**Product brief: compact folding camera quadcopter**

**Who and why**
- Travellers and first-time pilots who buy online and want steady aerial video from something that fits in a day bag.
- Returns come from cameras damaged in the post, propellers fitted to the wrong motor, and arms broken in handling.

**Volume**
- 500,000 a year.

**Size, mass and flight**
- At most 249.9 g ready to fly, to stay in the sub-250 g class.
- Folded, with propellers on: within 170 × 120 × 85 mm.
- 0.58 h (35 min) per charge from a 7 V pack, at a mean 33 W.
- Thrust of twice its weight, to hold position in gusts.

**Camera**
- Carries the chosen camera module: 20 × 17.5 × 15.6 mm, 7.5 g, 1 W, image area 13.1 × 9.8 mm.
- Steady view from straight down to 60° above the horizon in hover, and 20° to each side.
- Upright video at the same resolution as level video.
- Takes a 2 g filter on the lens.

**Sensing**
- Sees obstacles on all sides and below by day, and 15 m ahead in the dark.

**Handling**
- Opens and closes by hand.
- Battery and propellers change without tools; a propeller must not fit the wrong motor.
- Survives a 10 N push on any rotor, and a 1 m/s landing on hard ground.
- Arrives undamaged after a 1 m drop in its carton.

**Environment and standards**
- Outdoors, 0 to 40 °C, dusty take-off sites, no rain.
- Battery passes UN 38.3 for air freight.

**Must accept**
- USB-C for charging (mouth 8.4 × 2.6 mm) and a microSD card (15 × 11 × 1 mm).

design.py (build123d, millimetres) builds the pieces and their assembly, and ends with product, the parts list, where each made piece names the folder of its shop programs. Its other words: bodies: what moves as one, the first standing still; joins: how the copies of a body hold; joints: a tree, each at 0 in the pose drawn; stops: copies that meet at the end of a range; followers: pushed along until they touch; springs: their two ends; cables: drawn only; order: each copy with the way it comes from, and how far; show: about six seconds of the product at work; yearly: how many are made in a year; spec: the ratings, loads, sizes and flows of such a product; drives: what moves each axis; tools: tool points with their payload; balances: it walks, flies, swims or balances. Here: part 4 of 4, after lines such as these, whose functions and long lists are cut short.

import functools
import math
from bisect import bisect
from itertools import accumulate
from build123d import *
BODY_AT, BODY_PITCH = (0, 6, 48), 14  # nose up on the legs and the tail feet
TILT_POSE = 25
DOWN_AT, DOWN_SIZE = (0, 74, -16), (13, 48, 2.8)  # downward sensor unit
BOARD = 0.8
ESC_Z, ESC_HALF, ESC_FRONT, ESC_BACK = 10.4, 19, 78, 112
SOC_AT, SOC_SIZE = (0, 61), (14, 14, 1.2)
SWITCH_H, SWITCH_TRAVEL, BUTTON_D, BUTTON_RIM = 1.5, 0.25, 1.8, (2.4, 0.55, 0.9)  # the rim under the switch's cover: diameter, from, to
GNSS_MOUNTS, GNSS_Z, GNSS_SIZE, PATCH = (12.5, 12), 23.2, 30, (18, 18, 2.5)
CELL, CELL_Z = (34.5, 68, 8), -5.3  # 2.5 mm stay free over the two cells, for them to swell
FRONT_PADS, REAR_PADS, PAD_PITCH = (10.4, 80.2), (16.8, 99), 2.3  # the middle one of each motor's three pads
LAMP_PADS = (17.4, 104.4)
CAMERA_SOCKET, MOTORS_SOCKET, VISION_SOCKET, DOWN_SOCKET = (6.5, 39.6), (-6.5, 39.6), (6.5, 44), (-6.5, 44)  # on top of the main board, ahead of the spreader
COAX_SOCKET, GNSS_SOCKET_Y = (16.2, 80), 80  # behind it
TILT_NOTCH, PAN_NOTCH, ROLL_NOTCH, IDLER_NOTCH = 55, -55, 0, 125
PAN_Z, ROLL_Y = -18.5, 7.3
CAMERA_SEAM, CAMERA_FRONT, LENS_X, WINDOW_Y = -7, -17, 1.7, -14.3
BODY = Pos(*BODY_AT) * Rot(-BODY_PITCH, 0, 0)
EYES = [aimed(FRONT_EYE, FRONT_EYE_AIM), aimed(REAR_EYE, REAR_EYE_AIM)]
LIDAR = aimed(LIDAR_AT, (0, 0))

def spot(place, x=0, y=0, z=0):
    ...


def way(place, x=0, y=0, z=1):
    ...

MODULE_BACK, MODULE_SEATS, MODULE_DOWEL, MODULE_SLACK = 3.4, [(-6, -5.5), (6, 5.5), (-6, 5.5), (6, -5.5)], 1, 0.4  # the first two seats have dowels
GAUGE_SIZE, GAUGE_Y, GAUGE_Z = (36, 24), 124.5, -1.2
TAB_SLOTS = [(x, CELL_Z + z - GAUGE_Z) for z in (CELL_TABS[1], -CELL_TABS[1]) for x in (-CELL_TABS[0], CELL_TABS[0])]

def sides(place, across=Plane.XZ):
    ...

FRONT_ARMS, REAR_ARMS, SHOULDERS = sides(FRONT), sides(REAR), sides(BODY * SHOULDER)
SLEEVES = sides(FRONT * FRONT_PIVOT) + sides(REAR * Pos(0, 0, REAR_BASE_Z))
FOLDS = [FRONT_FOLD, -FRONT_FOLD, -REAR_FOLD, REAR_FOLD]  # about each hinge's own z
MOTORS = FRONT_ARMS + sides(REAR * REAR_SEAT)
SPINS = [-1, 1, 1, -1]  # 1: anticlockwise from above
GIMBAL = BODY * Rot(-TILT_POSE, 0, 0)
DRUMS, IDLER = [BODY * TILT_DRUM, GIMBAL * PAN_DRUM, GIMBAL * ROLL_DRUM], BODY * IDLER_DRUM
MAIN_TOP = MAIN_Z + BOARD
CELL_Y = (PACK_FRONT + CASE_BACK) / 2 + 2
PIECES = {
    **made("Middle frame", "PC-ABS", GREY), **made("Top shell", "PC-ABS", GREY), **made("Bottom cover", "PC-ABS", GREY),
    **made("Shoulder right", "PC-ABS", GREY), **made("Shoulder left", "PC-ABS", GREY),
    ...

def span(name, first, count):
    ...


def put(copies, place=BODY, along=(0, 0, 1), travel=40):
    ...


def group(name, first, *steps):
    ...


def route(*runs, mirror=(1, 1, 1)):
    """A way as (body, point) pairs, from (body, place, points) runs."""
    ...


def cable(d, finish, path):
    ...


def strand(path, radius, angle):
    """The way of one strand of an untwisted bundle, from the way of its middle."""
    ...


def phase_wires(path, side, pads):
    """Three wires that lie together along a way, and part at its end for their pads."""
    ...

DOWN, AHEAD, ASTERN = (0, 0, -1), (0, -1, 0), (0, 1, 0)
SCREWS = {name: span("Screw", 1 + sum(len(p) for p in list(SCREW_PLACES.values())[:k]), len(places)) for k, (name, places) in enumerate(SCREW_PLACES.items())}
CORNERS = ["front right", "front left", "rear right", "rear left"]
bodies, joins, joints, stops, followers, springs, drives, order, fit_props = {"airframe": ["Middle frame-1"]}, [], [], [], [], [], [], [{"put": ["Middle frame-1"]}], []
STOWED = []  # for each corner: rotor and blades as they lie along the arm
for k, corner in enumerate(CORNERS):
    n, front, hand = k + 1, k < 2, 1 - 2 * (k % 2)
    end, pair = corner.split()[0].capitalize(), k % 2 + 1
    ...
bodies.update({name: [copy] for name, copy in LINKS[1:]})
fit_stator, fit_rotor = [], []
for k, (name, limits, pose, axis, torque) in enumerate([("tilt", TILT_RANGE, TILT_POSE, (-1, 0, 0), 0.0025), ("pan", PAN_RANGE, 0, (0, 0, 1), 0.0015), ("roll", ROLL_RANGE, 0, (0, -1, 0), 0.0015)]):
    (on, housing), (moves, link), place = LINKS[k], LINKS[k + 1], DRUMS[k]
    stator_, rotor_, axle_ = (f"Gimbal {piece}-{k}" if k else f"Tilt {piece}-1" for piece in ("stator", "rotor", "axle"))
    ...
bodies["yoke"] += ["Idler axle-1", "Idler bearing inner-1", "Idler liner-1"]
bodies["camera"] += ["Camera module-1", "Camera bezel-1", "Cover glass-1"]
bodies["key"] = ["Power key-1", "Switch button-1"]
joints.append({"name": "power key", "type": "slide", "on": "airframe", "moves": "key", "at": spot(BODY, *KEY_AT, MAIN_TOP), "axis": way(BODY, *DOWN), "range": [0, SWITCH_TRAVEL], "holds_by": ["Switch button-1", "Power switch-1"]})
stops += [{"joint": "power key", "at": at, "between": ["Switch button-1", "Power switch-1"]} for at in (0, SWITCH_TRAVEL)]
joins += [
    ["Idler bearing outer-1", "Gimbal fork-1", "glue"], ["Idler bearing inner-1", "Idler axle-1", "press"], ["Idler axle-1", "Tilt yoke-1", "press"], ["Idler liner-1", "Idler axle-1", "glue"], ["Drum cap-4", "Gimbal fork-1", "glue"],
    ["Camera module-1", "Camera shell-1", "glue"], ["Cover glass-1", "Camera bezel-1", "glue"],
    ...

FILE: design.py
order += [
    group("grille", "Inlet grille-1", put("Dust filter-1", BODY, ASTERN, 5)), put("@grille", BODY, DOWN),
    group("motor board", "Motor board-1", put("Battery plug-1", BODY, DOWN, 10), put("Stack socket-1", travel=10)), put("@motor board"), put(span("Short screw", 1, 4)),  # the arms' leads are soldered on
    group("main board", "Main board-1", put(["Processor-1", "USB-C socket-1", "Card socket-1"], travel=10), put(["Power switch-1", "Switch button-1"], travel=10), put("Stack plug-1", BODY, DOWN, 10)), put("@main board"), put(SCREWS["main board"]),
    put("Thermal pad-1"),
    group("satellite board", "Satellite board-1", put("Patch antenna-1", travel=10)),
    group("spreader", "Heat spreader-1", put(span("Board mount", 1, 4), travel=10), put("@satellite board", travel=10)), put("@spreader"), put(SCREWS["spreader"]),
    group("bezel", "Camera bezel-1", put("Cover glass-1", GIMBAL, ASTERN, 15)),
    group("pan arm", "Pan arm-1", *fit_stator[2], put("Camera shell-1", GIMBAL, AHEAD, 25), *fit_rotor[2],  # an anvil in the empty shell backs its wall while the axle is pressed in
          put("Camera module-1", GIMBAL, AHEAD, 25), put("@bezel", GIMBAL, AHEAD, 15)),
    group("yoke", "Tilt yoke-1", *fit_stator[1], put("@pan arm", GIMBAL, travel=35), *fit_rotor[1]),
    group("gimbal", "Gimbal fork-1", *fit_stator[0], put(["Idler bearing outer-1", "Idler bearing inner-1"], IDLER, DOWN, 4), put("@yoke", GIMBAL, DOWN), *fit_rotor[0], put("Idler axle-1", IDLER, travel=15), put("Idler liner-1", IDLER, travel=15), put("Drum cap-4", IDLER, travel=10)),
    put(span("Gimbal damper", 1, 4), travel=20),
    {"put": ["@gimbal"], "path": [way(BODY, 0, 0, 2), way(BODY, 0, -50, 0)]},
    group("vision", "Vision carrier-1", *(put(f"Fisheye camera-{2 * k + j + 1}", place, travel=10) for k, eye in enumerate(EYES) for j, place in enumerate(sides(BODY * eye))), put(span("LiDAR module", 1, 2), BODY, AHEAD, 10)),
    put("@vision"), put(SCREWS["carrier"]), put("Power key-1"),  # every plug is now pressed on from above; the downward unit's lead hangs out below
    group("top", "Top shell-1", put(["Outlet louvre right-1", "Outlet louvre left-1"], travel=10), put("Light guide-1", BODY, DOWN, 20)), put("@top"), put(SCREWS["top"], BODY, DOWN, 50),
    *(step for k, side in enumerate(("right", "left")) for step in (group(f"{side} pod", f"Pod cap {side}-1", put(f"LiDAR window-{k + 1}", BODY, AHEAD, 5)), put(f"@{side} pod", BODY, AHEAD, 20))),
    group("belly", "Bottom cover-1", put("Downward sensor unit-1", travel=15)), put("@belly", BODY, DOWN, 20), put(SCREWS["belly"], BODY, DOWN, 15),
    group("gauge", "Gauge board-1", put("Battery socket-1", BODY, AHEAD, 10)), group("cells", "Cell-1", put("Cell-2", travel=10)),
    group("battery", "Battery case-1", put("@cells", BODY, ASTERN, 80), put("@gauge", BODY, ASTERN, 20), put("Battery cap-1", BODY, ASTERN, 20)), put("@battery", BODY, ASTERN, 90),
    *fit_props,
]

# Rails: the pack gives 7 V (6 to 8.6) at 4.7 A in hover and 16 A at most, through the gauge board's fuse, switches and shunt and the blade connector
# to the motor board, and from there through the stack connector to the main board. The flight controller has 3.3 V 0.25 A of its own; woken by the key,
# the rear arm's magnet or USB, it switches on 3.3 V 4 A, 0.9 V 4 A, 1.1 V 1 A and 2.8 V 0.3 A. USB-C charges the pack from 5 V 3 A.
# Rotor motors: 5 A each at most, and the flight controller keeps their sum within the pack's limit; each has a throttle line, a sensorless controller,
# a shunt and six 12 A switches on the motor board, and three AWG 24 wires through arm and hinge. Status lamps: a flat lead beside each rear motor's wires.
# Gimbal motors: a driver each on the main board, 3.3 V 0.55 A, and a strand of three AWG 34 wires and four AWG 42 for its Hall sensors.
# Camera and its gyro: three strands of seven AWG 46 micro-coax. The strands twist in the lined axles, and bow across the pan joint.
# Fisheyes and LiDAR: one branched flat cable to the processor. Downward unit and satellite board: a flat cable each. Leg antennas: coax to the radio.
# There are no brakes or stop button: the power key, the radio link or the pack's protection stops the motors. The air of flight cools the boards.
FLEX, PHASE, COAX = (0.2, "#b8731c plastic"), (0.9, "black rubber"), (0.8, "black rubber")
CAMERA_STRAND, MOTOR_STRAND = (0.66, "black rubber"), (0.8, "black rubber")
ON_PAD, ON_PLUG = ESC_Z + BOARD + PHASE[0] / 2, MAIN_TOP + 1.2
# A front arm folds its root's way toward the hole in the hull, so its leads only go slack; a rear arm's leads twist on its axis.
# The ways on the right side: in the arm, in its root, in the shoulder and in the hull
FRONT_WAY = [[(-5.5, -0.5, 2.3), (-7.6, -1, 1.4), (-12, -0.6, 0.6), (-22, -0.6, 1.2), (-64, -0.6, 0.8), (-71, 0.3, -2.3), (-75.9, 0.1, -1.5)], [(-2.3, 5.4, 6.6), (-3.3, 4.5, 3.8), (-4.9, 2.8, 2.3)], [(-6, -0.6, 2), (-4.5, -4.5, 1.2)], [(26.4, 32.1, -4.2), (22.5, 32, -2.2), (19.9, 33, 3.6), (17.6, 34.4, 8), (13.4, 37.6, 9.8), (11, 44, 9.8), (10.4, 66, 9.8), (11.8, 75.4, 12)]]
ANTENNA_WAY = [[(9.7, 0, -8.5), (9.2, 0.1, -4.9), (8.7, 0.1, -1.1), (7.6, 1.6, 1), (4.7, 5.1, 1), (-0.5, 7.3, 0.9), (-4.7, 5.5, 0.8), (-7.1, 2.2, 0.7), (-9.7, 1.1, 0.8), (-22, 1, 1), (-64, 1, 0.8), (-72, 2, -0.9), (-76.4, 1.3, -2)], [(-3.6, 4.5, 5.8), (-4.3, 3.1, 4.4)], [(-5.4, -0.7, 3.9), (-3.6, -4.4, 3.4), (-1.2, -5.9, 0.6)], [(26.1, 31.7, -2.8), (23.4, 32.1, -1.2), (21, 34.5, 5), (19, 37.4, 9.6), (18.6, 42, 10.6), (18.4, 52, 10.6), (18.4, 66, 10.6), (20, 73.2, 11.7), (22.6, 76.8, 15.7), (20.7, 78.8, 17.9)]]
REAR_WAY = [[(-5.5, 0, 2.3), (-7.8, 0.3, 0.9)], [(52, 0.2, 11.8), (46, 0, 9.8), (36, -0.1, 8.1), (24, 0, 4.4), (13, 0.2, 1.7), (6.5, -0.2, 1.9), (2.3, -0.4, 2.85)], [(31.5, 104.8, 13.3), (28.4, 103.5, 16.4), (25, 101.9, 16.8), (20.8, 99.9, 14.2)]]
LAMP_WAY = [[(44.6, 0.6, 6.4), (40, 1.6, 6.4), (32, 1.8, 5), (19.7, 2, 3.2), (9.8, 1.1, -1.4), (5.6, 1.1, 2.4), (2.4, 1.1, 3.1)], [(30.2, 105.8, 14.5), (28.3, 105.2, 16), (24.9, 105, 16), (22, 104.7, 13.1)]]
# The gimbal's harness: under the fork, in the idler, on the yoke, on the pan arm, and in the roll drive
HARNESS = [[(2.8, 31, 22.2), (7.3, 28.8, 24.3), (15, 24.7, 23.8), (22.2, 20, 24.1), (24, 14.4, 24.7), (23, 10, 22.4), (24, 8.6, 15.5), (27.3, 9.5, 9.5)], [(-4.9, 7, 2.7), (-2.1, 3, 4.1), (-0.7, 1, 3.2), (0, -0.1, 0.9)], [(22.5, 0.1, -0.1), (19.9, 1.1, -1.8), (19.4, 2.6, -7.5), (17.5, 2.9, -10.1), (13.9, 4.1, -12.1), (11.8, 7.4, -11.4)], [(12.4, 11.2, -7.6), (11.8, 12.2, -2)], [(8.1, 0.2, 5.3), (3.1, -0.1, 6.5), (1.3, -0.1, 6.1), (0.2, 0, 4.9), (0, 0, 2.6)]]
PAN_BRANCH, ROLL_BRANCH = [(11.5, 9.9, -15.3), (8.6, 10.5, -19.3)], [(13.1, 10.4, -3.1), (12.1, 9.6, -1)]
CAMERA_LAY, MOTOR_LAY = [(0.39, angle) for angle in (60, 180, 300)], [(0.85, 120), (0.85, 0)]  # radius and angle of each strand; together they are 2.5 across
TO_VISION_SOCKET = [(6.5, 36, 24), (6.5, 40.5, 18.8), (*VISION_SOCKET, ON_PLUG)]

cables = []
for k, side in enumerate((1, -1)):
    in_hull = lambda *points: route(("airframe", BODY, points), mirror=(side, 1, 1))
    front_arm, rear_arm, across = f"{CORNERS[k]} arm", f"{CORNERS[k + 2]} arm", (1, side, 1)
    from_front = lambda arm, root, shoulder, hull: route((front_arm, FRONT_ARMS[k], arm), (front_arm, SLEEVES[k], root), ("airframe", SHOULDERS[k], shoulder), mirror=across) + in_hull(*hull)
    from_rear = lambda motor, arm, hull: route((rear_arm, MOTORS[k + 2], motor), (rear_arm, REAR_ARMS[k], arm), mirror=across) + in_hull(*hull)
    cables += [
        *phase_wires(from_front(*FRONT_WAY), side, in_hull(*((FRONT_PADS[0] + j * PAD_PITCH, FRONT_PADS[1], ON_PAD) for j in (-1, 0, 1)))),
        *phase_wires(from_rear(*REAR_WAY), side, in_hull(*((REAR_PADS[0], REAR_PADS[1] + j * PAD_PITCH, ON_PAD) for j in (-1, 0, 1)))),
        cable(*COAX, from_front(*ANTENNA_WAY) + in_hull((*COAX_SOCKET, ON_PLUG + COAX[0] / 2))),
        cable(*FLEX, from_rear([], *LAMP_WAY) + in_hull((*LAMP_PADS, ESC_Z + BOARD + FLEX[0]))),
    ]
    cables += [cable(*FLEX, in_hull(*points, (8, 23, 33.6)) + route(("airframe", BODY, [(3 + 3 * side, 30, 31.5), *TO_VISION_SOCKET]))) for points in (
        [spot(EYES[0], 0, 2.9, -6), (24, 1.5, 35.4), (18, 8, 34), (12, 16, 33.6)], [spot(EYES[1], 0, 2.9, -6), (19.5, 23, 33.9), (13, 22, 33.6)], [spot(LIDAR, 0, 2.6, -6), (17.5, -0.5, 34.3), (14, 6, 33.6), (10.5, 15, 33.6)])]
cables += [cable(0.3, "aluminium", route(("airframe", BODY, [(x, y, GAUGE_Z + z) for y in (CELL_Y + CELL[1] / 2, GAUGE_Y + BOARD)]))) for x, z in TAB_SLOTS]

fork, idler, yoke, pan_arm, roll_drive = HARNESS
to_yoke = route(("airframe", BODY, fork), ("airframe", IDLER, idler), ("yoke", GIMBAL, yoke))
harness = to_yoke + route(("pan arm", GIMBAL, pan_arm), ("pan arm", DRUMS[2], roll_drive), ("camera", DRUMS[2], [(0, 0, -1), (0, 0, MODULE_BACK - ROLL_Y)]))
from_plug = lambda at, j: route(("airframe", BODY, [(at[0] + 1.5 * j, at[1] - 1, ON_PLUG), (0.7 * at[0] + j, at[1] - 4, ON_PLUG + 0.6)]))
into_drum = lambda body, k, angle: route((body, DRUMS[k] * Rot(0, 0, angle), [(9.1, 0, 1.7), (7.4, 0, 1.6)]))
pan_leads, roll_leads = (strand(harness, *lay) for lay in MOTOR_LAY)
cables += [
    *(cable(*CAMERA_STRAND, from_plug(CAMERA_SOCKET, j - 1) + strand(harness, *lay)) for j, lay in enumerate(CAMERA_LAY)),
    cable(*MOTOR_STRAND, from_plug(MOTORS_SOCKET, -1) + route(("airframe", BODY, [(6.2, 31.2, 21.2), (10.4, 27.4, 24), *fork[2:-1], (27.8, 9.6, 8.8)]), mirror=(-1, 1, 1)) + into_drum("airframe", 0, TILT_NOTCH)),
    cable(*MOTOR_STRAND, from_plug(MOTORS_SOCKET, 0) + pan_leads[:len(to_yoke) - 1] + route(("yoke", GIMBAL, PAN_BRANCH)) + into_drum("yoke", 1, PAN_NOTCH)),
    cable(*MOTOR_STRAND, from_plug(MOTORS_SOCKET, 1) + roll_leads[:len(to_yoke) + 1] + route(("pan arm", GIMBAL, ROLL_BRANCH)) + into_drum("pan arm", 2, ROLL_NOTCH)),
    # The downward unit's cable has a fold of 25 mm, so that the bottom cover can be laid beside the frame
    cable(*FLEX, route(("airframe", BODY, [(0, DOWN_AT[1] - DOWN_SIZE[1] / 2, -17.2), (0, 44, -16.6), (0, 33, -13.4), (0, 31.4, -10.6), (0, 34, -8.4), (0, 41, -7.4), (0, 43, -4.6), (0, 41, -1.8), (0, 35, 1), (0, 34, 8.5), (-1, 35.6, 15.6), (-2, 39, 18.6), (-4.6, 42, 18.4), (*DOWN_SOCKET, ON_PLUG)]))),
    *(cable(*FLEX, route(("airframe", BODY * Pos(0.5 * (k - 2.5), 0), [(0, SOC_AT[1] + GNSS_SIZE / 2 - 1, GNSS_Z - 1), (0, 77, 22), (0, 78.2, 20.4), (0, 78.4, 18), (0, GNSS_SOCKET_Y, MAIN_TOP + 1)]))) for k in range(6)),
]

SPIN_UP = lambda turns: {f"{corner} rotor": spin * 360 * turns for corner, spin in zip(CORNERS, SPINS)}
product = {
    "name": "Compact folding camera quadcopter",
    "yearly": 500000,
    "pieces": PIECES, "bodies": bodies, "joins": joins, "joints": joints, "stops": stops, "followers": followers, "springs": springs, "drives": drives, "cables": cables, "order": order,
    "balances": True,
    "tools": [{"on": "Camera bezel-1", "at": spot(GIMBAL, LENS_X, CAMERA_FRONT, 0), "payload_kg": 0.002}],  # a filter on the lens
    "spec": {"grams": 249.9, "volts": 7, "watts": 33, "run_hours": 0.58},
    "show": [
        {"move": {"power key": SWITCH_TRAVEL}, "seconds": 0.2},
        {"move": {**SPIN_UP(2), "power key": 0, "tilt": -TILT_POSE - BODY_PITCH}, "seconds": 1, "steady": True},
        {"move": {**SPIN_UP(4), "pan": 22, "roll": -90}, "seconds": 1, "steady": True},
        {"move": {**SPIN_UP(6), "tilt": -TILT_POSE - BODY_PITCH - 85, "pan": -22, "roll": -180}, "seconds": 1.2, "steady": True},
        {"move": {**SPIN_UP(8), "tilt": -TILT_POSE, "pan": 0, "roll": 0}, "seconds": 1.2, "steady": True},
        {"move": {name: value + SPIN_UP(8).get(name, 0) for stowed in STOWED for name, value in stowed.items()}, "seconds": 0.7},
        {"move": {f"{corner} fold": abs(fold) for corner, fold in zip(CORNERS, FOLDS)}, "seconds": 1.5},
    ],
}
